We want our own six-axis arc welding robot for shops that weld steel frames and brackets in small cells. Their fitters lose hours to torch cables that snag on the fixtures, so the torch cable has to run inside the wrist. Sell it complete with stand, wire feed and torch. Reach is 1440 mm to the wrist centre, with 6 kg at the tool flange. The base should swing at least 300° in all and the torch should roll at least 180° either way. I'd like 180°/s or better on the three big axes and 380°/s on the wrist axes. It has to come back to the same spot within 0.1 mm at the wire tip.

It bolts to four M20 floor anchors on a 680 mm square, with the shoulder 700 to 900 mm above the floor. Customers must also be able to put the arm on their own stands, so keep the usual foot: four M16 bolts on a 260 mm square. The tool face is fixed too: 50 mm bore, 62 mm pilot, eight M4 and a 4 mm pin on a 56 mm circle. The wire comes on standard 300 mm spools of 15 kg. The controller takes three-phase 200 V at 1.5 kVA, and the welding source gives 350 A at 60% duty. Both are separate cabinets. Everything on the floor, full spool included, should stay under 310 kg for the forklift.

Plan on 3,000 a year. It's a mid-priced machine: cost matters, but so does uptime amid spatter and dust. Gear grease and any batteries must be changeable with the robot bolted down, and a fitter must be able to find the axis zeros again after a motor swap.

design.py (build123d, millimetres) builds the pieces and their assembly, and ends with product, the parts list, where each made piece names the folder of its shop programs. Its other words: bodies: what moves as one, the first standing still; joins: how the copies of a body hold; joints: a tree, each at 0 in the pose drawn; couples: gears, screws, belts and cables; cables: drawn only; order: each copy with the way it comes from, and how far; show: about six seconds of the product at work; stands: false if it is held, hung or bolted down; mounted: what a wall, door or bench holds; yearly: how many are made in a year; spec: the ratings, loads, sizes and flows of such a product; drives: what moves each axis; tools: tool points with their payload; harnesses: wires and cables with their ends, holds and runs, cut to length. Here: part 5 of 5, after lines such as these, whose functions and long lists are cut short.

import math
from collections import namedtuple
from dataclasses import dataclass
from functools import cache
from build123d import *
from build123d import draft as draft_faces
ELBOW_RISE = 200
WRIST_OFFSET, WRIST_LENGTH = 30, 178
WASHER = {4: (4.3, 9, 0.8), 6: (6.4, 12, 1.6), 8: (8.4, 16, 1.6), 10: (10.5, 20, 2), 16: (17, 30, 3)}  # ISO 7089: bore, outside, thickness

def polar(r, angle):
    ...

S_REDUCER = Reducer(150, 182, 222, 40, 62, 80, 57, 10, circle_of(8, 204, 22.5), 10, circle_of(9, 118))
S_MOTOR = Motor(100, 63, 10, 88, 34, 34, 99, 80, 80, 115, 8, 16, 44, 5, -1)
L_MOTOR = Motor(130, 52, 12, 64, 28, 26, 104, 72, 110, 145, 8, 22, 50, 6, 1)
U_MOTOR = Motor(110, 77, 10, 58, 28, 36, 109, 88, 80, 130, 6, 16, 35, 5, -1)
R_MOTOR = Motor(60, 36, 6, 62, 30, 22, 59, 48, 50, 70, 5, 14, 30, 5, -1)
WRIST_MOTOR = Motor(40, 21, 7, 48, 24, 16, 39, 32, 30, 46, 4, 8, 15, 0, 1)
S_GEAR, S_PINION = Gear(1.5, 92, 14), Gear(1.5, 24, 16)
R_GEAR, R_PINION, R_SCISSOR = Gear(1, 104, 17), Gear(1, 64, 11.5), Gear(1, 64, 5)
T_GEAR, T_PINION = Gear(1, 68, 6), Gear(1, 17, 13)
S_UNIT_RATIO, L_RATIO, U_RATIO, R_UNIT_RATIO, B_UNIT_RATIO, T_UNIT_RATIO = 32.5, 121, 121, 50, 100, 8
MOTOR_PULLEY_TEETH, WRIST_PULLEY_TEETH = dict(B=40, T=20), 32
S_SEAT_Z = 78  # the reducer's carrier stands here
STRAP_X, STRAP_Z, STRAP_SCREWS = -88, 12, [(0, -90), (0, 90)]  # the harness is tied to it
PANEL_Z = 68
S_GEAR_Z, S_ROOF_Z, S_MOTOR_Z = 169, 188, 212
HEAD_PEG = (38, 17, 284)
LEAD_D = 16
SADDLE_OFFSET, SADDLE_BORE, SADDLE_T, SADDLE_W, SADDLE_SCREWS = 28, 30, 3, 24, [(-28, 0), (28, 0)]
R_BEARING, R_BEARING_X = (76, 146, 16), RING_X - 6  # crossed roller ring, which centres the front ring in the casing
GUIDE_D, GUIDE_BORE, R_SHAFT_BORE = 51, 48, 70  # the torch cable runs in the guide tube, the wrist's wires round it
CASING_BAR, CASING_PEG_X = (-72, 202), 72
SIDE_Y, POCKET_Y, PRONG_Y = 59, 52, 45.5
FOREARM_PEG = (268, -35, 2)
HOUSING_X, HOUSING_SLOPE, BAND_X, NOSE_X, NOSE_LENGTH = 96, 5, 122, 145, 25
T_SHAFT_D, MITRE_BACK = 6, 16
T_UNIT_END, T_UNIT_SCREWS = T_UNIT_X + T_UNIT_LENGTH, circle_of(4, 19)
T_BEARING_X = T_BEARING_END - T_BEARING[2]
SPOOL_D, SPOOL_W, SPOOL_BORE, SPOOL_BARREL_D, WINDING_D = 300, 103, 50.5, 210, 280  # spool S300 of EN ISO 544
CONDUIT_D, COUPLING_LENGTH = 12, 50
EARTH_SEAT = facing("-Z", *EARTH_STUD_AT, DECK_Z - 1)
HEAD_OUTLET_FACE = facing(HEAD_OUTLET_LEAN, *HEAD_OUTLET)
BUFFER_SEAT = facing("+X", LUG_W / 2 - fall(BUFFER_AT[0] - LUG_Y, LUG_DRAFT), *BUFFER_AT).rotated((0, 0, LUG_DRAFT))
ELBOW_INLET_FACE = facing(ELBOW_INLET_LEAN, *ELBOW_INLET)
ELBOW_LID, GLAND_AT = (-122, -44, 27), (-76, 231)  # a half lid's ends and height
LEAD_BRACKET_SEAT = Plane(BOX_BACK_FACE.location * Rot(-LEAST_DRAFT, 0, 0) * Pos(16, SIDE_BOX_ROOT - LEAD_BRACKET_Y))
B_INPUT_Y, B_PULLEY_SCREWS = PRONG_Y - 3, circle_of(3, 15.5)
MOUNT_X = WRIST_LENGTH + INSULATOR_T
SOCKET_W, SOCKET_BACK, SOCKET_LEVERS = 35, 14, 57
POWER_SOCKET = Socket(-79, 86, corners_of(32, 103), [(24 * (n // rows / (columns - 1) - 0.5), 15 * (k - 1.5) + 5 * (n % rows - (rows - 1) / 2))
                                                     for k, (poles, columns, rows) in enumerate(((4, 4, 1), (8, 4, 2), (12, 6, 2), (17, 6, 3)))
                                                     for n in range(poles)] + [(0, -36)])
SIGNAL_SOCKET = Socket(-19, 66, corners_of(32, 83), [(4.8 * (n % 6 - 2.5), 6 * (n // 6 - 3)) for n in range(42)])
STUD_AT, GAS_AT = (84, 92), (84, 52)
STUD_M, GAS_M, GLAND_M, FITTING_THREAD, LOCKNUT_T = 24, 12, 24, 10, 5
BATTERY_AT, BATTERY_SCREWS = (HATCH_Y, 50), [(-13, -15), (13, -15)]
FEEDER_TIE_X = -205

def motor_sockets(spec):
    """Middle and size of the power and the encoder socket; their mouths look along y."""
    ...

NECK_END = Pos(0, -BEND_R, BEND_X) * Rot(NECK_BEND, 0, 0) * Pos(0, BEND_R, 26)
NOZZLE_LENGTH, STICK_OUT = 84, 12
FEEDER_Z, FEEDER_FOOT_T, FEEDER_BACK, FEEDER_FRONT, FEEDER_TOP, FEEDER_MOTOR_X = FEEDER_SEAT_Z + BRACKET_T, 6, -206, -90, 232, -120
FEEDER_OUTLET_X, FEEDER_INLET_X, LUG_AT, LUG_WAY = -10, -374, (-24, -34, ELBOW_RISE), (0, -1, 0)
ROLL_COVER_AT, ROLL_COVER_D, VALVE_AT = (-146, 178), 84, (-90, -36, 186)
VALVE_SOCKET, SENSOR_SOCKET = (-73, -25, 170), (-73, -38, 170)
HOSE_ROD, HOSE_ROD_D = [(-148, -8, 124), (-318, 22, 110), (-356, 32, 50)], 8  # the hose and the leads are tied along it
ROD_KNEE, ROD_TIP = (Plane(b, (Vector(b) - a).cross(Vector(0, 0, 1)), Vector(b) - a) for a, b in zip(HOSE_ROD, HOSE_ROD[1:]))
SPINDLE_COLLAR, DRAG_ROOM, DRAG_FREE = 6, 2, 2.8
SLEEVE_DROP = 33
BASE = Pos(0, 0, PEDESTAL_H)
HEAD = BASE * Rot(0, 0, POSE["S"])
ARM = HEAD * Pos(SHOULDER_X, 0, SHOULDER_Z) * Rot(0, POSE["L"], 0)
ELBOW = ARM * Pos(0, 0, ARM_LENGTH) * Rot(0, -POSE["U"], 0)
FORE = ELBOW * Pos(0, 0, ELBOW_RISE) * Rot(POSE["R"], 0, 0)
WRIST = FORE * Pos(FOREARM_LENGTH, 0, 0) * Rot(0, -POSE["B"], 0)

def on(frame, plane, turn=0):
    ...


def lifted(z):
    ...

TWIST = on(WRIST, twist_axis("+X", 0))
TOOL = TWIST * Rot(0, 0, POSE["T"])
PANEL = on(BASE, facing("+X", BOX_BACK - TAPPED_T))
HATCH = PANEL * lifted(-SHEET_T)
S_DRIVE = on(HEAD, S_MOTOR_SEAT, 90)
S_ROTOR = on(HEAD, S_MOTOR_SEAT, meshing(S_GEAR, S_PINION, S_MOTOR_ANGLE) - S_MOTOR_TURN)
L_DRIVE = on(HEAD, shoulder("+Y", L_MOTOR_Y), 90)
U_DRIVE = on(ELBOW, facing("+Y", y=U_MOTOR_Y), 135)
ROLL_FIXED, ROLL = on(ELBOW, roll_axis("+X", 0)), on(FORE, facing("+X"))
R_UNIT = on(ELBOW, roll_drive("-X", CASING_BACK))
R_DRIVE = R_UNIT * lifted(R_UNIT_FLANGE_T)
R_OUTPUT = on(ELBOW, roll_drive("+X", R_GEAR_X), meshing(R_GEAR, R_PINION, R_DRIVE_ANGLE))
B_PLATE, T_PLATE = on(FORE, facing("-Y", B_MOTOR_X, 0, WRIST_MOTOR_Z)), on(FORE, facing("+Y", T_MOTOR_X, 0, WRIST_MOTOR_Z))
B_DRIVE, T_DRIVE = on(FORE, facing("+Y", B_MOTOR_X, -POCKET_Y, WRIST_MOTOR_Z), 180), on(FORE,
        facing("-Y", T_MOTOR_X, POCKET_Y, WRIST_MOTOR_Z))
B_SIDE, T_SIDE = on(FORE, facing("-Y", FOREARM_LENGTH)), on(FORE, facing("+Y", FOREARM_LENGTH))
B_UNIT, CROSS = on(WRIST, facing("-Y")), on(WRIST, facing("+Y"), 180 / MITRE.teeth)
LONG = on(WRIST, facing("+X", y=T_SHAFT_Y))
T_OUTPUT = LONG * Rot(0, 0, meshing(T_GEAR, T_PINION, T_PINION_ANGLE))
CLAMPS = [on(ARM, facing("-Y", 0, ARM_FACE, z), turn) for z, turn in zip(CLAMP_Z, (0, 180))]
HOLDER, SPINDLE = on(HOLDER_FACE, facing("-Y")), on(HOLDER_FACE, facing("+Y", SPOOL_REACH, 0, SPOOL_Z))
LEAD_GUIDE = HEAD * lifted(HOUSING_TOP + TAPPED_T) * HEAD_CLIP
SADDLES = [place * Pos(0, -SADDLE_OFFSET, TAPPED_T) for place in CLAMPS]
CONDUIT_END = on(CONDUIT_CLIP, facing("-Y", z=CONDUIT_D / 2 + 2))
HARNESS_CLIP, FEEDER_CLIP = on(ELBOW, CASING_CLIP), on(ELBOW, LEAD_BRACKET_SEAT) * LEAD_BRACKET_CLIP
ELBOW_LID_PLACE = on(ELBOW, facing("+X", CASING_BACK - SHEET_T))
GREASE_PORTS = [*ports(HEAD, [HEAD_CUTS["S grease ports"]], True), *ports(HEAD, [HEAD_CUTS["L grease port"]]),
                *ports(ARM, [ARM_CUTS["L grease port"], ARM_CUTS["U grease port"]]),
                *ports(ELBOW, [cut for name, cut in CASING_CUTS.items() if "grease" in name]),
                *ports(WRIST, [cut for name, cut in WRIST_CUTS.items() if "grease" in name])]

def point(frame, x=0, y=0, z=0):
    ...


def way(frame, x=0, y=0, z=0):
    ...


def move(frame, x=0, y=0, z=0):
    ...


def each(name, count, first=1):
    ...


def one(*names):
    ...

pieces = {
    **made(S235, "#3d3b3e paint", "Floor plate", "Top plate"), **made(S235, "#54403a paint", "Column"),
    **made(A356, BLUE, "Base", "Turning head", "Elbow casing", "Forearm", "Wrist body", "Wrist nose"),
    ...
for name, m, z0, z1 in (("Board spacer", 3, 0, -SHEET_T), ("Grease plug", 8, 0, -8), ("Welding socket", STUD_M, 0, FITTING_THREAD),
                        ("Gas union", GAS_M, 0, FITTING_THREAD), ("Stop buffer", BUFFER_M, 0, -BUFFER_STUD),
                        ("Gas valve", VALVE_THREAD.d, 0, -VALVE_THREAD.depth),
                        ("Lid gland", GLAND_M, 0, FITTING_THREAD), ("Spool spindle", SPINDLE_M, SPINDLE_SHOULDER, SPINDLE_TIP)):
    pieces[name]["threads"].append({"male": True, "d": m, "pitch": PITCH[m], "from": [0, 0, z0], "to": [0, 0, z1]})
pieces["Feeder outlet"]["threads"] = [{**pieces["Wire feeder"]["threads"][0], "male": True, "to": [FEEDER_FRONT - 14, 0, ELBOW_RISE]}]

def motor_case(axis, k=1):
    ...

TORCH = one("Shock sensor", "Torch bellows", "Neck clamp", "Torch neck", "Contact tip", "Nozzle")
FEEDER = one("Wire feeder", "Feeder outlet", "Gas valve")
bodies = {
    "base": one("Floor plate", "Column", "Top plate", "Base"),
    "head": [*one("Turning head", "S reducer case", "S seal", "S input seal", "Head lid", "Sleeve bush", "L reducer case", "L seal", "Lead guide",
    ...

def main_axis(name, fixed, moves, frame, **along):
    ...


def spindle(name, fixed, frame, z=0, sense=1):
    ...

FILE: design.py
joints = [
    main_axis("S", "base", "head", HEAD * lifted(S_SEAT_Z + S_REDUCER.flange_from), z=1), main_axis("L", "head", "lower arm", ARM, y=1),
    main_axis("U", "lower arm", "elbow", ELBOW * Pos(0, -45, 0), y=-1),
    main_axis("R", "elbow", "forearm", ROLL * lifted(R_BEARING_X + 8), z=1), main_axis("B", "forearm", "wrist", WRIST, y=-1),
    main_axis("T", "wrist", "flange", TWIST * lifted(T_BEARING_X + 4), z=1),
    spindle("S gear", "head", HEAD, S_GEAR_Z - 25), spindle("S rotor", "head", S_DRIVE), spindle("L rotor", "head", L_DRIVE),
    spindle("U rotor", "elbow", U_DRIVE),
    spindle("R pinion", "elbow", R_OUTPUT, -20), spindle("R rotor", "elbow", R_DRIVE, sense=-1),
    spindle("B input", "forearm", B_SIDE, B_INPUT_Y - 8), spindle("B rotor", "forearm", B_PLATE, POCKET_Y),
    spindle("T pinion", "wrist", LONG, T_UNIT_END - 8), spindle("long shaft", "wrist", LONG, MITRE_BACK + 2),
    spindle("cross shaft", "wrist", T_SIDE, POCKET_Y), spindle("T rotor", "forearm", T_PLATE, POCKET_Y),
    {**spindle("spool", "head", SPINDLE, SPINDLE_COLLAR + SPOOL_W / 2), "holds_by": one("Drag washer", "Wire spool")},  # the feeder pulls it round
]
BELT_RATIO = {axis: WRIST_PULLEY_TEETH / teeth for axis, teeth in MOTOR_PULLEY_TEETH.items()}
couples = [
    {"follows": "S gear", "drive": "S", "ratio": -S_UNIT_RATIO, "between": one("S reducer input", "S reducer carrier"), "unit": True},
    {"follows": "S rotor", "drive": "S gear", "ratio": -S_GEAR.teeth / S_PINION.teeth, "between": one("S pinion", "S gear")},
    {"follows": "L rotor", "drive": "L", "ratio": L_RATIO, "between": one("L input pinion", "L reducer carrier"), "unit": True},
    {"follows": "U rotor", "drive": "U", "ratio": U_RATIO, "between": one("U input pinion", "U reducer carrier"), "unit": True},
    {"follows": "R pinion", "drive": "R", "ratio": -R_GEAR.teeth / R_PINION.teeth, "between": one("R pinion", "R gear")},
    {"follows": "R rotor", "drive": "R pinion", "ratio": -R_UNIT_RATIO, "between": one("R wave generator", "R reducer output"),
     "unit": True},
    {"follows": "B input", "drive": "B", "ratio": B_UNIT_RATIO + 1, "between": one("B wave generator", "B reducer case"), "unit": True},
    {"follows": "B rotor", "drive": "B input", "ratio": BELT_RATIO["B"], "between": one("B motor pulley", "B pulley"), "belt": "B belt-1"},
    {"follows": "T pinion", "drive": "T", "ratio": -T_GEAR.teeth / T_PINION.teeth, "between": one("T pinion", "T gear")},
    {"follows": "long shaft", "drive": "T pinion", "ratio": T_UNIT_RATIO, "between": one("T planetary input", "T planetary output"),
     "unit": True},
    {"follows": "cross shaft", "drive": "long shaft", "ratio": -1, "between": each("Mitre gear", 2)},
    # the T belt passes the B axis, so its motor also turns with B; a couple has one driver
    {"follows": "T rotor", "drive": "cross shaft", "ratio": BELT_RATIO["T"], "between": one("T motor pulley", "T pulley"),
     "belt": "T belt-1"},
]
# Rated and peak torques stay within the motors' through the gearing at 80%. Each amplifier limits its current to the peak given here,
# which keeps the reducers within their own: T's 12 N m are 3.2 N m at its planetary gearbox.
# At full speed the motors turn at 4780 (S), 4030 (L), 4640 (U), 5820 (R), 5790 (B) and 5380 rpm (T).
drives = [
    {"joint": "S", "by": one("S motor", "S rotor"), "rated": 275, "peak": 830, "speed": 230, "brake": True},
    {"joint": "L", "by": one("L motor", "L rotor"), "rated": 600, "peak": 1800, "speed": 200, "brake": True},
    {"joint": "U", "by": one("U motor", "U rotor"), "rated": 205, "peak": 610, "speed": 230, "brake": True},
    {"joint": "R", "by": one("R motor", "R rotor"), "rated": 25, "peak": 53, "speed": 430, "brake": True},
    {"joint": "B", "by": one("Wrist motor", "Wrist rotor"), "rated": 16, "peak": 37, "speed": 430, "brake": True},
    {"joint": "T", "by": ["Wrist motor-2", "Wrist rotor-2"], "rated": 7, "peak": 12, "speed": 630, "brake": True, "with": "B"},
]


def put(copies, frame=None, travel=60, **along):
    """A step of the order; the copies come along the frame's z unless another way is given."""
    step = {"put": [copies] if isinstance(copies, str) else copies}
    return step if frame is None else {**step, "from": way(frame, **(along or {"z": 1})), "travel": travel}


def group(name, *steps):
    return {"group": name, "steps": list(steps)}


def whole_motor(axis, k=1, seals=()):
    return put([*motor_case(axis, k), f"{axis} rotor-{k}", *seals])


def rings(bearing, k=1):
    return [f"{bearing} inner ring-{k}", f"{bearing} outer ring-{k}"]


def main_drive(axis, pinion, k, frame, seals=()):
    return [group(f"{axis} drive", whole_motor(axis, seals=seals), put(pinion, frame, z=-1), put(f"Key screw-{k}", frame, 20, x=1)),
            put(f"@{axis} drive", frame, 320), put(each(f"{axis} motor screw", 4), frame, 180)]


def wrist_drive(axis, k, frame):
    # the endless belt is looped over its pulleys, and the motor is drawn back before its screws are tightened
    return [group(f"{axis} drive", whole_motor("Wrist", k), put(f"Motor plate-{k}", frame), put(each("Wrist motor screw", 2, 2 * k - 1),
            frame), put(f"{axis} motor pulley-1", frame), put(f"Pulley screw-{k}", frame, 20, x=1)),
            put(f"@{axis} drive", frame, 140), put(each("Tension screw", 4, 4 * k - 3), frame),
            {"put": one(f"{axis} belt"), "in_place": "wound"}]


robot_steps = [
    # base and S axis
    group("S reducer", put(one("S reducer case", "S reducer carrier", "S reducer input")), put("S gear-1", BASE),
          put(each("S gear screw", 6), BASE)),
    group("swivel", put("Turning head-1"), put("S seal-1", BASE, 80, z=-1), put("@S reducer", BASE, 80, z=-1),
          put(each("S case screw", 8), BASE, 90, z=-1), put("Stop dog-1", BASE, z=-1)),
    group("cable tube", put("Cable tube-1"), put("Tube liner-1", BASE, 150, z=-1), put("Tube O-ring-1", BASE, z=-1)),
    put("Base-1"), put("@cable tube", BASE, 120), put("Stop pin-1", BASE, 80), put("Stop sleeve-1", BASE),
    put("@swivel", BASE, 150), put(each("S carrier washer", 9), BASE, 110, z=-1), put(each("S carrier screw", 9), BASE, 110, z=-1),
    put("Earth washer-1", BASE, 80, z=-1), put("Earth screw-1", BASE, 80, z=-1),
    put("Site earth washer-1", BASE, 30), put("Site earth screw-1", BASE, 30),
    put("Tie strap-1", BASE, z=-1), put(each("Strap screw", 2), BASE, z=-1),
    *main_drive("S", "S pinion-1", 1, S_ROTOR, one("S input seal")),
    # shoulder
    put(one("L reducer case", "L reducer carrier"), HEAD, 100, y=-1), put(each("L case screw", 12), HEAD, 80, y=-1),
    put("L seal-1", L_DRIVE),
    *main_drive("L", "L input pinion-1", 2, L_DRIVE),
    put("Stop pad-1", HEAD, y=-1), put("Pad screw-1", HEAD, y=-1),
    group("arm", put("Lower arm-1"), put("Stop buffer-1", on(ARM, BUFFER_SEAT), 30)),
    put("@arm", HEAD, y=-1), put(each("L carrier screw", 18), HEAD, y=-1), put(each("Core cap", 2), ARM, y=1),
    # elbow
    group("casing", put("Elbow casing-1"), put(one("U reducer case", "U reducer carrier"), ELBOW, 140, y=-1),
          put(each("U case screw", 12), ELBOW, y=-1), put("U seal-1", U_DRIVE), put("R rear seal-1", ROLL)),
    put("@casing", ELBOW, 120, y=1), put(each("U carrier screw", 6), ARM, y=-1),
    *main_drive("U", "U input pinion-1", 3, U_DRIVE),
    # forearm and R axis
    group("front ring", put("Front ring-1"), put("R front seal-1", ROLL), put(rings("R bearing"), ROLL, z=-1),
          put(each("R bearing screw", 8), ROLL, z=-1)),
    group("roll", put("Forearm-1"), put("R shaft-1", ROLL, z=-1), put("@front ring", ROLL, 100, z=-1), put("R gear-1", ROLL, z=-1),
          put(each("Forearm screw", 8), ROLL, 100, z=-1)),
    put("@roll", ROLL, 80), put(each("Ring screw", 6), ROLL),
    group("R pinion", put("R pinion-1"), put("Scissor pin-1", ROLL, z=-1)),
    group("scissor gear", put("R scissor gear-1"), put("Scissor pin-2", ROLL)),
    group("R reducer", put(one("R reducer case", "R reducer output", "R wave generator")), put("@R pinion", ROLL),
          put(each("R pinion screw", 6), ROLL), put("Scissor spring-1", ROLL), put("@scissor gear", ROLL), put("Scissor bush-1", ROLL),
          put("Scissor screw-1", ROLL)),
    put("@R reducer", R_UNIT, 110), put(each("R reducer screw", 4), R_UNIT), {**whole_motor("R"), "from": way(R_UNIT, z=1), "travel": 60},
    put(each("R motor screw", 4), R_UNIT, 140),
    # wrist
    group("shaft cartridge", put("Shaft sleeve-1"), put(rings("Shaft bearing", 3), LONG, z=-1), put("Long shaft-1", LONG, 100),
          put(rings("Shaft bearing", 4), LONG),
          put("Mitre gear-2", LONG, z=-1), put("Mitre pin-2", LONG, 20, x=1)),
    group("planetary", put(one("T planetary case", "T planetary input", "T planetary output")), put("Gearbox plate-1", LONG),
          put(each("Planetary screw", 4), LONG), put("T pinion-1", LONG), put("Pinion pin-1", T_OUTPUT, 30, x=1)),
    group("flange", put("Flange-1"), put("Liner O-ring-1", TOOL, z=-1), put("Flange dowel-1", TOOL)),
    group("T gear", put("T gear-1"), put("T spring pin-1", TOOL, z=-1)),
    group("trim gear", put("T trim gear-1"), put("T spring pin-2", TOOL)),
    # the trim gear is wound and pinned on the bench; once it is in mesh the pin is drawn, and its port is shut
    group("T output", put("Bearing cap-1"), put("T seal-1", TOOL), put("@flange", TOOL), put(rings("T bearing"), TOOL, z=-1),
          put("@T gear", TOOL, z=-1), put(each("T gear screw", 8), TOOL, z=-1), put("T spring-1", TOOL, z=-1), put("@trim gear", TOOL, z=-1)),
    group("nose", put("Wrist nose-1"), put(rings("Pinion bearing"), TOOL, z=-1)),
    group("wrist", put("Wrist body-1"), put("@shaft cartridge", LONG, 160), put("@planetary", LONG, 80),
          put(each("Gearbox plate screw", 2), TOOL), put("Wrist liner-1", TOOL), put(each("Nose dowel", 2), TOOL), put("@nose", TOOL),
          put("@T output", TOOL), put(each("Nose screw", 8), TOOL), put("Port screw-1", TOOL, 20, z=-1),
          put(rings("Support bearing"), T_SIDE), put(one("B reducer case", "B reducer output", "B wave generator"), B_SIDE),
          put(each("B case screw", 8), B_SIDE)),
    put("@wrist", WRIST, 120, x=1), put("B pivot-1", B_SIDE), put(each("B output screw", 8), B_SIDE), put("B pulley-1", B_SIDE),
    put(each("B pulley screw", 3), B_SIDE),
    group("T pivot", put("T pivot-1"), put(rings("Shaft bearing", 1), T_SIDE, z=-1), put(rings("Shaft bearing", 2), T_SIDE),
          group("cross shaft", put("Cross shaft-1"), put("Mitre gear-1", T_SIDE, z=-1), put("Mitre pin-1", CROSS, 20, x=1)),
          put("@cross shaft", T_SIDE, z=-1), put("T pulley-1", T_SIDE), put("Pulley screw-3", CROSS, 30, x=1)),
    put("@T pivot", T_SIDE), put(each("T pivot screw", 4), T_SIDE),
    *wrist_drive("B", 1, B_PLATE), *wrist_drive("T", 2, T_PLATE),
    put("Guide grommet-1", ROLL, 40), put("Guide tube-1", R_UNIT, 360), put("Cable guard-1", R_UNIT), put(each("Guard screw", 2), R_UNIT),
    # the gear rooms are filled and closed
    {"put": one("Grease plug"), "path": [[0, 0, 125], [200 * v for v in way(HEAD, y=-1)]]},
    *[put(f"Grease plug-{k}", port, 20) for k, port in enumerate(GREASE_PORTS[1:], 2)],
    put("Drain plug-1", BASE, 20, y=1),
    # the finished harnesses are drawn in from the base, plugs first; then the clamps' halves and the slit bushes close round them
    {"put": ["Sleeve cap-1"], "path": [move(ARM, z=-70), move(ARM, y=-80)]},
    {"put": ["Sleeve cap-2"], "path": [move(ARM, z=100), move(ARM, y=-80)]},
    put(each("Sleeve holder", 2), ARM, y=-1), put(each("Clamp plate", 2), ARM, y=-1), put(each("Sleeve screw", 4), ARM, y=-1),
    put(each("Clamp screw", 4), ARM, y=-1), put("Sleeve bush-1", on(HEAD, HEAD_OUTLET_FACE), 30),
    put("Sleeve bush-2", on(ELBOW, ELBOW_INLET_FACE), 30),
    # feeder and torch
    put("Feeder plate-1", ELBOW, 200, x=-1), put(each("Feeder plate screw", 4), ELBOW), put(FEEDER, ELBOW, 200, x=-1),
    put(each("Feeder bolt", 2), ELBOW), put(each("Feeder nut", 2), ELBOW, 25, z=-1), put("Conduit boot-1", ELBOW, x=-1),
    put("Insulator-1", TOOL), put(each("Insulator screw", 4), TOOL),
    group("torch mount", put("Torch mount-1"), put(one("Mount dowel", "Sensor dowel"), TOOL)),
    group("torch", put(TORCH), put("@torch mount", TOOL, z=-1), put(each("Sensor screw", 4), TOOL, z=-1)), put("@torch", TOOL),
    put(each("Mount screw", 4), TOOL),
    # connector plate, lids and covers
    group("panel", put("Connector plate-1"), put(one("Power socket", "Base socket"), PANEL, z=-1), put(each("Socket screw", 8), PANEL, z=-1),
          put(one("Welding socket", "Gas union"), PANEL, z=-1), put(one("Welding socket nut", "Gas union nut"), PANEL)),
    group("hatch", put("Battery hatch-1"), put(each("Board spacer", 4), PANEL), put("Battery board-1", PANEL),
          put(each("Board screw", 4), PANEL), put("Battery pack-1", PANEL), put(each("Battery screw", 2), PANEL)),
    put("@panel", PANEL, 90, z=-1), put(each("Panel screw", 6), PANEL, z=-1),
    put("@hatch", PANEL, 70, z=-1), put(each("Hatch washer", 2), PANEL, z=-1), put(each("Hatch screw", 2), PANEL, z=-1),
    put("Housing cover-1", HEAD, x=-1), put(each("Housing cover screw", 5), HEAD, x=-1),
    put("Blanking screw-1", HEAD, 20, y=-1), put(each("Blanking screw", 2, 2), HEAD, 20),
    put("Head lid-1", HEAD), put(each("Head lid screw", 4), HEAD), put("Lead guide-1", HEAD), put("Clip screw-1", HEAD),
    *[put([f"Saddle-{k}", f"Saddle rubber-{k}"], ARM, y=-1) for k in (1, 2)], put(each("Saddle screw", 4), ARM, y=-1),
    # the split gland, its nut and the lid's halves are put together round the harness, clear of the casing
    group("elbow lid", put("Lid gland-1"), put("Elbow lid-1", ELBOW), put("Elbow lid-2", ELBOW, z=-1), put("Lid gland nut-1", ROLL)),
    put("@elbow lid", R_UNIT), put(each("Elbow lid screw", 4), R_UNIT),
    put("Lead clip-1", R_UNIT), put("Clip screw-3", R_UNIT),
    put("Lead bracket-1", ELBOW, y=-1), put(each("Lead bracket screw", 2), on(ELBOW, LEAD_BRACKET_SEAT), 30),
    put("Lead clip-2", ELBOW, 30), put("Clip screw-4", ELBOW, 30),
    put("Glide plate-1", BASE, z=-1), put(each("Glide screw", 4), BASE, z=-1),
    put("Right cover-1", B_SIDE), put(each("Cover screw", 11), B_SIDE), put("Left cover-1", T_SIDE),
    put(each("Cover screw", 11, 12), T_SIDE),
    put("Transport bracket-1", HEAD, 120), put(each("Bracket screw", 2), HEAD),
]
order = [
    group("robot", *robot_steps),
    put("Floor plate-1"), put("Column-1", BASE), put("Top plate-1", BASE), put(each("Foot dowel", 2), BASE),
    put("@robot", BASE),
    *[{"put": each(name, 2, first), "path": [[0, 0, 50], [0, side, 0]]} for name in ("Foot washer", "Foot bolt")
      for first, side in ((1, -80), (3, 80))],
    group("spool holder", put("Spool holder-1"), put("Spool spindle-1", SPINDLE), put("Spindle bolt-1", SPINDLE, z=-1),
          put("Conduit clip-1", SPINDLE), put("Conduit coupling-1", CONDUIT_END), put("Clip screw-2", SPINDLE)),
    put("@spool holder", HEAD, 200, x=-1), put(each("Holder bolt", 4), HEAD, 36, x=1), put(each("Holder nut", 4), HEAD, x=-1),
    group("drag", put("Tab washer-1"), put("Drag washer-1", SPINDLE, z=-1)),
    put(one("Wire spool", "Welding wire"), SPINDLE, 130), put("@drag", SPINDLE), put("Spindle nut-1", SPINDLE),
]

# ================================================================ wiring
# The controller and the welding source stand in cabinets of their own; their cables end at the connector plate.
# Rails: 200 V three-phase from six servo amplifiers (rated / peak: L 10 / 29 A on 40 A contacts; S 5.7 / 15 A and U 4.4 / 12 A on 16 A
#   contacts; R 1.6 / 4.8 A, B and T 0.9 / 2.7 A on 10 A contacts) and
#   24 V from the brake relays (0.4 A each), on the power socket; 5 V from the encoder inputs (0.15 A each), on the signal socket;
#   3.6 V from the battery pack through the battery board, which keeps the encoders' counts; 24 V from the welding source's feeder drive (4 A)
#   and gas valve output (0.3 A); welding current, 350 A at 60% duty, from the welding socket through the feeder to the torch.
# Each encoder, the feeder's two-phase encoder and the shock sensor has a screened pair to the signal socket; each screen has a pin of its
#   own in every plug, and is earthed in the cabinet. The power socket's leading earth contact goes by 4 mm2 to a stud in the base casting.
# The wrist's looms plug in behind the elbow lid, and the feeder has plugs for its motor, the gas valve and the shock sensor.
# The fuses are in the cabinets. The welding current returns from the workpiece to its source, not through the robot.
# The stop buttons and the shock sensor open the cabinet's contactors, which cuts the 200 V and lets the brakes fall in.
def lay(frame, *points):
    return [point(frame, *p) for p in points]


def end(copy, by, frame, at, out, row=(0, 0, 1), **more):
    return {"on": copy, "by": by, "at": point(frame, *at), "out": way(frame, *out), "row": way(frame, *row), **more}


def hold(frame, at, along, **by):
    return {"at": point(frame, *at), "along": way(frame, *along), **by}


def socket_back(copy, socket):
    # the wires end in the socket's own crimp contacts
    pins = {str(n): point(PANEL, socket.y + u, PANEL_Z + v, SOCKET_BACK) for n, (u, v) in enumerate(socket.pins, 1)}
    return end(copy, "ferrule", PANEL, (socket.y, PANEL_Z, SOCKET_BACK), (0, 0, 1), (0, 1, 0), pins=pins)


# axis, in the order of the power socket's pins: its copies' name and number, frame, motor, power and encoder plug, wire, amps
SERVOS = {"L": ("L", 1, L_DRIVE, L_MOTOR, ("M23 6", "M12 8"), "2.5 mm2", 10), "S": ("S", 1, S_DRIVE, S_MOTOR, ("M23 6", "M12 8"), "AWG16", 5.7),
          "U": ("U", 1, U_DRIVE, U_MOTOR, ("M17 6", "M12 8"), "AWG18", 4.4),
          "R": ("R", 1, R_DRIVE, R_MOTOR, ("M17 6", "M12 8"), "AWG22", 1.6),
          "B": ("Wrist", 1, B_DRIVE, WRIST_MOTOR, ("Micro-Fit 2x3", "JST GH 7"), "AWG22", 0.9),
          "T": ("Wrist", 2, T_DRIVE, WRIST_MOTOR, ("Micro-Fit 2x3", "JST GH 7"), "AWG22", 0.9)}


def motor_plugs(axes, *uses):
    plugs = {}
    for axis in axes:
        name, copy, frame, motor, kinds, *_ = SERVOS[axis]
        for use, part, kind, ((x, _, z), across) in zip(("power", "encoder"), ("brake", "encoder"), kinds, motor_sockets(motor)):
            if use in uses:
                plugs[f"{axis} {use}"] = end(f"{name} {part}-{copy}", kind, frame, (x, motor.hand * across / 2, z), (0, motor.hand, 0),
                                             keyed=f"marker sleeve {axis}")
    return plugs


def motor_wires(axis, source, first, first_brake):
    """Three phases, earth and the brake's two wires."""
    *_, size, amps = SERVOS[axis]
    leads = [(f"{axis}-U", first, f"{size} flex 600 V red", amps), (f"{axis}-V", first + 1, f"{size} flex 600 V white", amps),
             (f"{axis}-W", first + 2, f"{size} flex 600 V black", amps), ("PE", first + 3, f"{size} flex 600 V green-yellow", 0),
             (f"{axis}-BRAKE", first_brake, "AWG24 flex orange", 0.4), ("BRAKE-0V", first_brake + 1, "AWG24 flex grey", 0.4)]
    return [[net, f"{source}.{pin}", f"{axis} power.{k}", *wire] for k, (net, pin, *wire) in enumerate(leads, 1)]


def encoder_wires(source, first, backup, first_backup, load, load_first=1):
    leads = [("+5V", f"{source}.{first}", "red", 0.15), ("0V", f"{source}.{first + 1}", "black", 0.15),
             ("BAT+", f"{backup}.{first_backup}", "orange", 0.001), ("BAT-", f"{backup}.{first_backup + 1}", "brown", 0.001)]
    return [[net, pin, f"{load}.{k}", f"AWG26 flex {colour}", amps] for k, (net, pin, colour, amps) in enumerate(leads, load_first)]


def screened_pair(name, source, first, load, load_first, cores="+-"):
    nets = [(name + cores[0], "blue", 0.02), (name + cores[1], "white", 0.02), ("SCREEN", "grey", 0)]
    return {"kind": "1x2x0.14 screened twisted robot cable", "d": 2.4, "from": source, "to": load,
            "cores": [[net, str(first + k), str(load_first + k), *core] for k, (net, *core) in enumerate(nets)]}


WRIST_PLUGS = {"B power": ("Micro-Fit 2x3", (106, -114, 232)), "T power": ("Micro-Fit 2x3", (106, -100, 232)),
               "Wrist signal": ("Micro-Fit 2x7", (92, -106, 186))}


def wrist_plug(name, side, **more):
    """One half of a plug pair in the elbow's side box."""
    kind, at = WRIST_PLUGS[name]
    return {"by": kind, "at": point(ELBOW, *at), "out": way(ELBOW, -side, 0, side), "row": way(ELBOW, y=1), "body": "elbow",
            "keyed": f"marker sleeve {name}", **more}


ends = {"power": socket_back("Power socket-1", POWER_SOCKET), "signal": socket_back("Base socket-1", SIGNAL_SOCKET),
        "backup": {"board": "Battery board-1", "ref": "J3"},
        "earth": end("Earth screw-1", "ring M6", on(BASE, EARTH_SEAT), (0, 0, WASHER[6][2]), (-1, -1, 0)),
        "gas in": end("Gas union-1", "fitting", PANEL, (*GAS_AT, FITTING_THREAD), (0, 0, 1), (0, 1, 0)),
        **motor_plugs("SLUR", "power", "encoder"),
        **{name: wrist_plug(name, -1, mates=f"{name}.elbow") for name in WRIST_PLUGS},
        "feeder": end("Wire feeder-1", "M17 7", ELBOW, (FEEDER_MOTOR_X - 38, 0, FEEDER_TOP + 23), (-1, 0, 0)),
        "valve coil": end("Wire feeder-1", "M8 4", ELBOW, VALVE_SOCKET, (0, 0, -1), (1, 0, 0)),
        "sensor": end("Wire feeder-1", "M8 3", ELBOW, SENSOR_SOCKET, (0, 0, -1), (1, 0, 0)),
        "gas valve": end("Gas valve-1", "fitting", ELBOW * Pos(VALVE_AT), (0, 0, -20), (0, 0, -1), (1, 0, 0))}
# R's sealed plugs are angled, so that their leads reach the elbow clip by the shortest way
ends["R power"].update(exit=way(ELBOW, x=1), row=way(ELBOW, y=1))
ends["R encoder"].update(exit=way(ELBOW, 1, -1), row=way(ELBOW, 1, 1))
wires = [["PE", "power.42", "earth.1", "4 mm2 flex green-yellow"],
         ["FEED+", "power.37", "feeder.1", "AWG18 flex red", 4], ["FEED-", "power.38", "feeder.2", "AWG18 flex blue", 4],
         ["VALVE+", "signal.31", "valve coil.1", "AWG26 flex violet", 0.3], ["VALVE-", "signal.32", "valve coil.2", "AWG26 flex grey", 0.3],
         ["+5V", "signal.33", "feeder.3", "AWG26 flex red", 0.05], ["0V", "signal.34", "feeder.4", "AWG26 flex black", 0.05]]
pairs = [screened_pair("FEED-", "signal", 35, "feeder", 5, "AB"), screened_pair("SHOCK", "signal", 38, "sensor", 1)]
for k, axis in enumerate(SERVOS):
    to_wrist = "BT".find(axis)
    signal, pin = (f"{axis} encoder", 1) if to_wrist < 0 else ("Wrist signal", 7 * to_wrist + 1)
    wires += motor_wires(axis, "power", 4 * k + 1, 2 * k + 25)
    wires += encoder_wires("signal", 5 * k + 1, "backup", 2 * k + 1, signal, pin)
    pairs.append(screened_pair(f"{axis}-DATA", "signal", 5 * k + 3, signal, pin + 4))

holds = {
    "box": hold(BASE, (-165, -16, 34), (1, 0, -0.3)), "strap": hold(BASE, (STRAP_X, -13, STRAP_Z + 11), (1, 0, 0), tie="Tie strap-1",
                                                                    after="Drain plug-1"),
    "head peg": hold(HEAD * Pos(HEAD_PEG), (-14, 0, 16), (0, 0, 1), tie="Turning head-1"),
    "outlet": hold(on(HEAD, HEAD_OUTLET_FACE), (0, 0, -2), (0, 0, 1), by="Sleeve bush-1"),
    **{f"clamp {k}": hold(place, (0, 0, -SLEEVE_DROP), (0, 1, 0), by=f"Sleeve holder-{k}") for k, place in enumerate(CLAMPS, 1)},
    "inlet": hold(on(ELBOW, ELBOW_INLET_FACE), (0, 0, -2), (0, 0, 1), by="Sleeve bush-2"),
    "side box": hold(ELBOW, (116, -102, 138), (-0.1, 0, 1)),
    "gland": hold(ELBOW_LID_PLACE, (*GLAND_AT, -4), (0, 0, 1), by="Lid gland-1"), "elbow clip": hold(HARNESS_CLIP, (0, 0, LEAD_D / 2 + 2),
            (0, 1, 0), by="Lead clip-1"),
    "feeder tie": hold(ELBOW, (FEEDER_TIE_X, 72, FEEDER_Z + 6), (1, 0, 0), tie="Feeder plate-1"),
    **{name: hold(on(ELBOW, leg), (*polar((HOSE_ROD_D + d) / 2, side), -back), (0, 0, 1), tie="Wire feeder-1")
       for name, leg, d, side, back in (("spare tie", ROD_TIP, 10, 0, 22), ("hose tie", ROD_TIP, 7, -100, 14), ("lead tie", ROD_TIP, 10, 180, 6),
                                        ("hose rest", ROD_KNEE, 7, -110, 70), ("lead rest", ROD_KNEE, 10, 170, 50))},
}


def welding_strands(source, load):
    return [["WELD+", f"{source}.{k}", f"{load}.{k}", "16 mm2 silicone flex black", 90] for k in (1, 2, 3)]


def sleeved(*via):
    return {"via": list(via), "cover": "sleeve"}


def wrist_loom(name, plugs, sides, lengths, branches, **contents):
    """It lies in a slack helix between the guide tube and the R shaft; sides are the angles at which it lies on its two pegs."""
    (x, z), tie = polar(9, sides[0]), Vector(FOREARM_PEG[1:]) + polar(9, sides[1])
    lane = tuple(tie.normalized() * (GUIDE_D + R_SHAFT_BORE) / 4)[:2]
    return {"name": name, "after": "T belt-1", **contents,
            "ends": {"elbow": wrist_plug(name, 1, mates=f"Robot.{name}", after="Drain plug-1"), **plugs},
            "holds": {"casing peg": hold(ELBOW, (CASING_PEG_X + x, CASING_BAR[0] + 14, CASING_BAR[1] + z), (0, 1, 0), tie="Elbow casing-1"),
                      "forearm peg": hold(FORE, (FOREARM_PEG[0] - 16, tie.X, tie.Y), (1, 0, 0), tie="Forearm-1")},
            "runs": [sleeved("elbow", lengths[0], "casing peg", lengths[1], *lay(FORE, (100, *lane), (195, *lane)), "forearm peg"),
                     *[sleeved("forearm peg", length, *lay(FORE, *points), to) for to, (length, *points) in zip(plugs, branches)]]}


runs = [
    ["power", 115, "box"], ["signal", 125, "box"], ["backup", 195, *lay(BASE, (-190, 56, 94), (-168, 30, 74), (-200, -4, 60)), "box"],
    ["box", 140, *lay(BASE, (-100, -42, 42)), "earth"], ["box", 80, "strap"],
    ["gas in", 214, *lay(BASE, (-195, 58, 46), (-150, 8, 26)), "strap"],
    # Under S each loom lies in a slack loop that ends at the axis, and opens and closes over the glide plate as the head swings.
    # The wires lie greased and untied in their loose sleeves.
    sleeved("strap", 700, *lay(BASE, (-52, -26, 22), (-14, -66, 22), (36, -78, 22), (72, -44, 22), (62, -8, 24), (24, -4, 38),
                               (8, -8, 84), (6, -11, 196)), *lay(HEAD, (14, -36, 246), (32, -82, 260)), "outlet"),
    sleeved("strap", 440, *lay(BASE, (-44, -8, 22), (-8, 20, 22), (24, 34, 22), (46, 26, 26), (36, 8, 38), (14, 8, 58),
                               (9, 10, 84), (10, 11, 196)), "head peg"),
    *[sleeved("head peg", length, *lay(HEAD, *points), to) for to, length, *points in (
        ("S power", 210, (66, 84, 344), (84, 132, 332)), ("S encoder", 190, (48, 70, 356), (54, 116, 361)),
        ("L power", 220, (32, 80, 368), (36, 138, 384)), ("L encoder", 265, (38, 84, 386), (58, 166, 402)))],
    # a wrap-round sleeve, which is closed over the laid wires
    {"via": ["outlet", 380, *lay(HEAD, (115, -100, 366), (165, -100, 437)), *lay(ARM, (0, -97, 105)), "clamp 1", 226, "clamp 2",
             405, *lay(ARM, (-10, -122, 515), (-24, -140, 580), (-2, -130, 645)), "inlet"], "cover": "sleeve 32"},
    ["inlet", 65, "side box"], ["side box", 155, *lay(ELBOW, (104, -90, 200), (80, -80, 230)), "gland"],
    ["side box", 100, *lay(ELBOW, (124, -113, 190)), "B power"], ["side box", 100, *lay(ELBOW, (124, -100, 190)), "T power"],
    ["side box", 50, "Wrist signal"],
    sleeved("gland", 235, *lay(ELBOW, (0, -55, 248), (12, 5, 268), (34, 48, 250)), "elbow clip"),
    sleeved("elbow clip", 105, "R power"), sleeved("elbow clip", 140, *lay(ELBOW, (10, 58, 178), (-36, 60, 172)), "R encoder"),
    *[sleeved("elbow clip", length, *lay(ELBOW, (18, 76, 180), *points), to) for to, length, *points in (
        ("U power", 455, (16, 102, 134), (56, 102, 60), (88, 96, -20), (50, 88, -104)),
        ("U encoder", 400, (12, 98, 130), (44, 114, 55), (66, 117, -20), (36, 117, -84)),
        ("feeder tie", 330, (-8, 92, 130), (-56, 90, 104), (-140, 74, 96)))],
    sleeved("feeder tie", 340, *lay(ELBOW, (-290, 50, 120), (-316, 24, 192), (-250, 6, 249)), "feeder"),
    # the spare lengths hang in loops behind the feeder, and run forward in one bundle to the valve's bracket
    sleeved("feeder tie", 165, *lay(ELBOW, (-300, 46, 106)), "spare tie"),
    ["spare tie", 740, *lay(ELBOW, (-368, 46, 0), (-340, 52, -130), (-375, 54, -205), (-440, 52, -200), (-466, 48, -120), (-410, 42, -10)), "hose tie"],
    {"via": ["hose tie", 127, *lay(ELBOW, (-318, 19, 112)), "hose rest", 192, *lay(ELBOW, (-135, -28, 122)), "gas valve"], "cover": "green sleeve"},
    {"via": ["spare tie", 370, *lay(ELBOW, (-362, 42, 20), (-366, 38, -50), (-410, 34, -70), (-436, 30, -30), (-400, 26, 14)), "lead tie",
             114, *lay(ELBOW, (-316, 13, 105)), "lead rest", 222, *lay(ELBOW, (-180, -16, 108), (-120, -28, 106), (-84, -26, 114)), "valve coil"],
     "cover": "sleeve 8"},
    {"via": ["lead rest", 222, *lay(ELBOW, (-180, -26, 112), (-120, -39, 110), (-84, -39, 116)), "sensor"], "cover": "red sleeve 4"},
]
harnesses = [
    {"name": "Robot", "after": "Drain plug-1", "ends": ends, "holds": holds, "runs": runs, "wires": wires,
     "cables": [*pairs, {"kind": "black PU hose", "d": 6, "from": "gas in", "to": "gas valve"}]},
    wrist_loom("B power", motor_plugs("B", "power"), (115, 58), (85, 230), [(160, (282, -14, 27), (298, 26, 15), (304, 33, -8))],
               wires=motor_wires("B", "elbow", 1, 5)),
    wrist_loom("T power", motor_plugs("T", "power"), (65, 108), (75, 225), [(90, (282, -36, 4))], wires=motor_wires("T", "elbow", 1, 5)),
    wrist_loom("Wrist signal", motor_plugs("BT", "encoder"), (-90, -70), (61, 232),
               [(120, (284, -24, -20), (296, 0, -31), (300, 26, -20)), (55,)],
               wires=[wire for k, axis in enumerate("BT") for wire in encoder_wires("elbow", 7 * k + 1, "elbow", 7 * k + 3, f"{axis} encoder")],
               cables=[screened_pair(f"{axis}-DATA", "elbow", 7 * k + 5, f"{axis} encoder", 5) for k, axis in enumerate("BT")]),
    {"name": "Battery", "after": "Battery screw-1",
     "ends": {"pack": end("Battery pack-1", "lead", HATCH, (BATTERY_AT[0], BATTERY_AT[1] + 9, 48), (0, 1, 0), (1, 0, 0)),
              "board": {"board": "Battery board-1", "ref": "J1"}},
     "runs": [["pack", 55, "board"]], "wires": [["CELL1", "pack.1", "board.1", "AWG24 red", 0.01],
                                                ["BAT-", "pack.2", "board.2", "AWG24 black", 0.01]]},
    {"name": "Welding lead", "after": "Drain plug-1",
     "ends": {"socket": end("Welding socket-1", "ferrule", PANEL, (*STUD_AT, FITTING_THREAD), (0, 0, 1), (0, 1, 0), pitch=4),
              "feeder": end("Feeder outlet-1", "ferrule", ELBOW, LUG_AT, LUG_WAY, pitch=4, after="Feeder nut-1")},
     "holds": {"strap": hold(BASE, (STRAP_X, 14, STRAP_Z + LEAD_D / 2 + 0.5), (1, 0, 0), tie="Tie strap-1"),
               "swivel": hold(LEAD_GUIDE, (0, 0, LEAD_D / 2 + 2), (0, 1, 0), by="Lead guide-1"),
               **{f"saddle {k}": hold(place, (0, 0, SADDLE_BORE / 2), (0, 1, 0), by=f"Saddle rubber-{k}") for k, place in enumerate(SADDLES, 1)},
               "clip": hold(FEEDER_CLIP, (0, 0, LEAD_D / 2 + 2), (0, 1, 0), by="Lead clip-2")},
     "runs": [sleeved("socket", 232, *lay(BASE, (-170, 42, 44)), "strap",
                      645, *lay(BASE, (-52, 28, 25), (-16, 60, 31), (28, 72, 32), (62, 48, 32), (58, 14, 32), (26, 0, 34), (0, 0, 54),
                                (-11, 0, 84), (-11, -4, 200), (-34, -26, 282)), "swivel", 735,
                      *lay(HEAD, (-98, -145, 280), (-112, -195, 245), (-60, -240, 208), (50, -255, 212), (130, -228, 275), (158, -180, 380)),
                      *lay(ARM, (0, -152, 50)), "saddle 1", 282, "saddle 2",
                      600, *lay(ELBOW, (-110, -185, -50), (-140, -235, 45), (-110, -240, 135), (-45, -190, 190)), "clip", 76, "feeder")],
     "wires": welding_strands("socket", "feeder")},
    # the torch cable comes with its end fittings, which are clamped in the feeder and the sensor
    {"name": "Torch cable", "after": "Mount screw-1",
     "ends": {"feeder": end("Feeder outlet-1", "mould", ELBOW, (FEEDER_OUTLET_X, 0, ELBOW_RISE), (1, 0, 0), pitch=2),
              "torch": end("Shock sensor-1", "mould", TOOL, (0, 0, MOUNT_X - 4), (0, 0, -1), (1, 0, 0), pitch=2)},
     "runs": [sleeved("feeder", 912, *lay(FORE, (200, 0, 0), (380, 0, 12), (460, 0, 50), (540, 0, 52), (620, 0, 30)),
                      *lay(WRIST, (HOUSING_X, 0, WRIST_OFFSET)), "torch")],
     "wires": [*welding_strands("feeder", "torch"), ["SHOCK+", "feeder.4", "torch.4", "AWG22 flex pink", 0.02],
               ["SHOCK-", "feeder.5", "torch.5", "AWG22 flex white", 0.02]],
     "cables": [{"kind": kind, "d": 5, "from": "feeder", "to": "torch"} for kind in ("PU hose for the gas", "PTFE hose as wire liner")]},
]
# the conduit that guides the welding wire is a Bowden sheath; it hangs free, but its loop is given on the head
CONDUIT_WAY = [(-9, 0, 1203), (-404, -8, 1146), (-634, -12, 1080), (-783, 0, 970), (-758, 32, 874), (-591, 70, 822), (-375, 122, 793),
               (-216, 168, 752), (-136, 208, 688)]

cables = [
    {"d": CONDUIT_D, "finish": "black rubber", "through": [
        ["elbow", point(ELBOW, FEEDER_INLET_X, 0, ELBOW_RISE), way(ELBOW, x=-1)],
        *[["head", point(HEAD, *b), way(HEAD, *((Vector(c) - b).normalized() + (Vector(b) - a).normalized()))]
          for a, b, c in zip(CONDUIT_WAY, CONDUIT_WAY[1:], CONDUIT_WAY[2:])],
        ["head", point(CONDUIT_END, z=COUPLING_LENGTH), way(CONDUIT_END, z=-1)]]},
    {"d": 1.2, "finish": "copper", "through": [["head", point(CONDUIT_END, z=-13), way(CONDUIT_END, z=-1)],
                                               ["head", point(SPINDLE, *polar(WINDING_D / 2 + 0.6, -50), SPINDLE_COLLAR + SPOOL_W / 2),
                                                way(SPINDLE, *polar(1, 40))]]},
]

SEAL_SEATS = {"S seal": "Turning head", "L seal": "Turning head", "U seal": "Elbow casing", "R rear seal": "Elbow casing",
              "R front seal": "Front ring", "T seal": "Bearing cap", "S input seal": "S motor"}
BEARING_SEATS = [("T pivot", 1), ("Shaft sleeve", 3)]
PIN_SEATS = {"Foot dowel-1": "Top plate", "Foot dowel-2": "Top plate", "Scissor pin-1": "R pinion", "Scissor pin-2": "R scissor gear",
             "Pinion pin-1": "T pinion", "Nose dowel-1": "Wrist body", "Nose dowel-2": "Wrist body",
             "T spring pin-1": "T gear", "T spring pin-2": "T trim gear", "Flange dowel-1": "Flange", "Mount dowel-1": "Torch mount",
             "Sensor dowel-1": "Torch mount", "Mitre pin-1": "Cross shaft", "Mitre pin-2": "Long shaft"}
joins = [
    ["Floor plate-1", "Column-1", "weld"], ["Column-1", "Top plate-1", "weld"],  # MAG fillet welds all round
    *[[pin, f"{seat}-1", "press"] for pin, seat in PIN_SEATS.items()],  # m6 dowels and spring pins, drawn at their nominal size
    *[[*one(seal, seat), "press"] for seal, seat in SEAL_SEATS.items()],
    ["Tube liner-1", "Cable tube-1", "press"], ["Conduit coupling-1", "Conduit clip-1", "clamp"],
    ["Stop pin-1", "Base-1", "press"], ["Stop sleeve-1", "Stop pin-1", "press"], ["Conduit boot-1", "Wire feeder-1", "press"],
    ["Guide grommet-1", "Forearm-1", "press"], ["Guide tube-1", "Guide grommet-1", "press"],
    ["Sleeve bush-1", "Turning head-1", "press"], ["Sleeve bush-2", "Elbow casing-1", "press"],
    *[[cap, "Lower arm-1", "press"] for cap in each("Core cap", 2)],
    # retaining compound
    *[[ring, f"{seat}-1", "glue"] for seat, first in BEARING_SEATS for ring in each("Shaft bearing outer ring", 2, first)],
    ["Pinion bearing outer ring-1", "Wrist nose-1", "glue"], ["Mitre gear-1", "Cross shaft-1", "glue"], ["Mitre gear-2", "Long shaft-1", "glue"],
    ["Wrist liner-1", "Wrist body-1", "glue"], ["Shaft sleeve-1", "Wrist body-1", "glue"], ["T pinion-1", "T planetary output-1", "glue"],
]

product = {
    "name": "Six-axis hollow-wrist arc welding robot",
    "yearly": 3000,
    "pieces": pieces,
    "bodies": bodies,
    "joins": joins,
    "joints": joints,
    "couples": couples,
    "drives": drives,
    "tools": [{"on": "Flange-1", "at": point(TOOL, z=WRIST_LENGTH), "payload_kg": 6}],
    "harnesses": harnesses,
    "cables": cables,
    "order": order,
    "show": [{"move": {"S": -45, "L": 22, "U": -12, "R": 30, "B": 20, "T": -70}, "seconds": 1.3},
             {"move": {"S": 8, "L": 12, "U": -26, "R": 0, "B": 32, "T": 0, "spool": -90}, "seconds": 1.3, "steady": True},
             {"move": {"S": 60, "L": 22, "U": -12, "R": -30, "B": 20, "T": 70, "spool": -180}, "seconds": 1.3, "steady": True},
             {"move": {"S": 70, "L": 8, "U": -10, "R": -60, "B": 45, "T": 160}, "seconds": 1},
             {"move": {"S": 0, "L": 0, "U": 0, "R": 0, "B": 0, "T": 0}, "seconds": 1.3}],
    "stands": False,
    "mounted": ["Floor plate-1"],  # on four M20 anchors, which belong to the site, inside a fence
    # the bare arm's 130 kg, and by estimate 120 kg of pedestal and 25 kg of torch, feeder, brackets and wire
    "spec": {"grams": 275000, "volts": 200, "watts": 1500, "mates": [["Flange-1", "PCD 56"], ["Base-1", "holes 260"]],
             "flows": [{"of": "argon", "bar": 0.2, "in": point(TOOL, z=MOUNT_X), "out": point(TOOL * NECK_END, 4, 0, NOZZLE_LENGTH - 3),
                        "bore": 2}]},
}
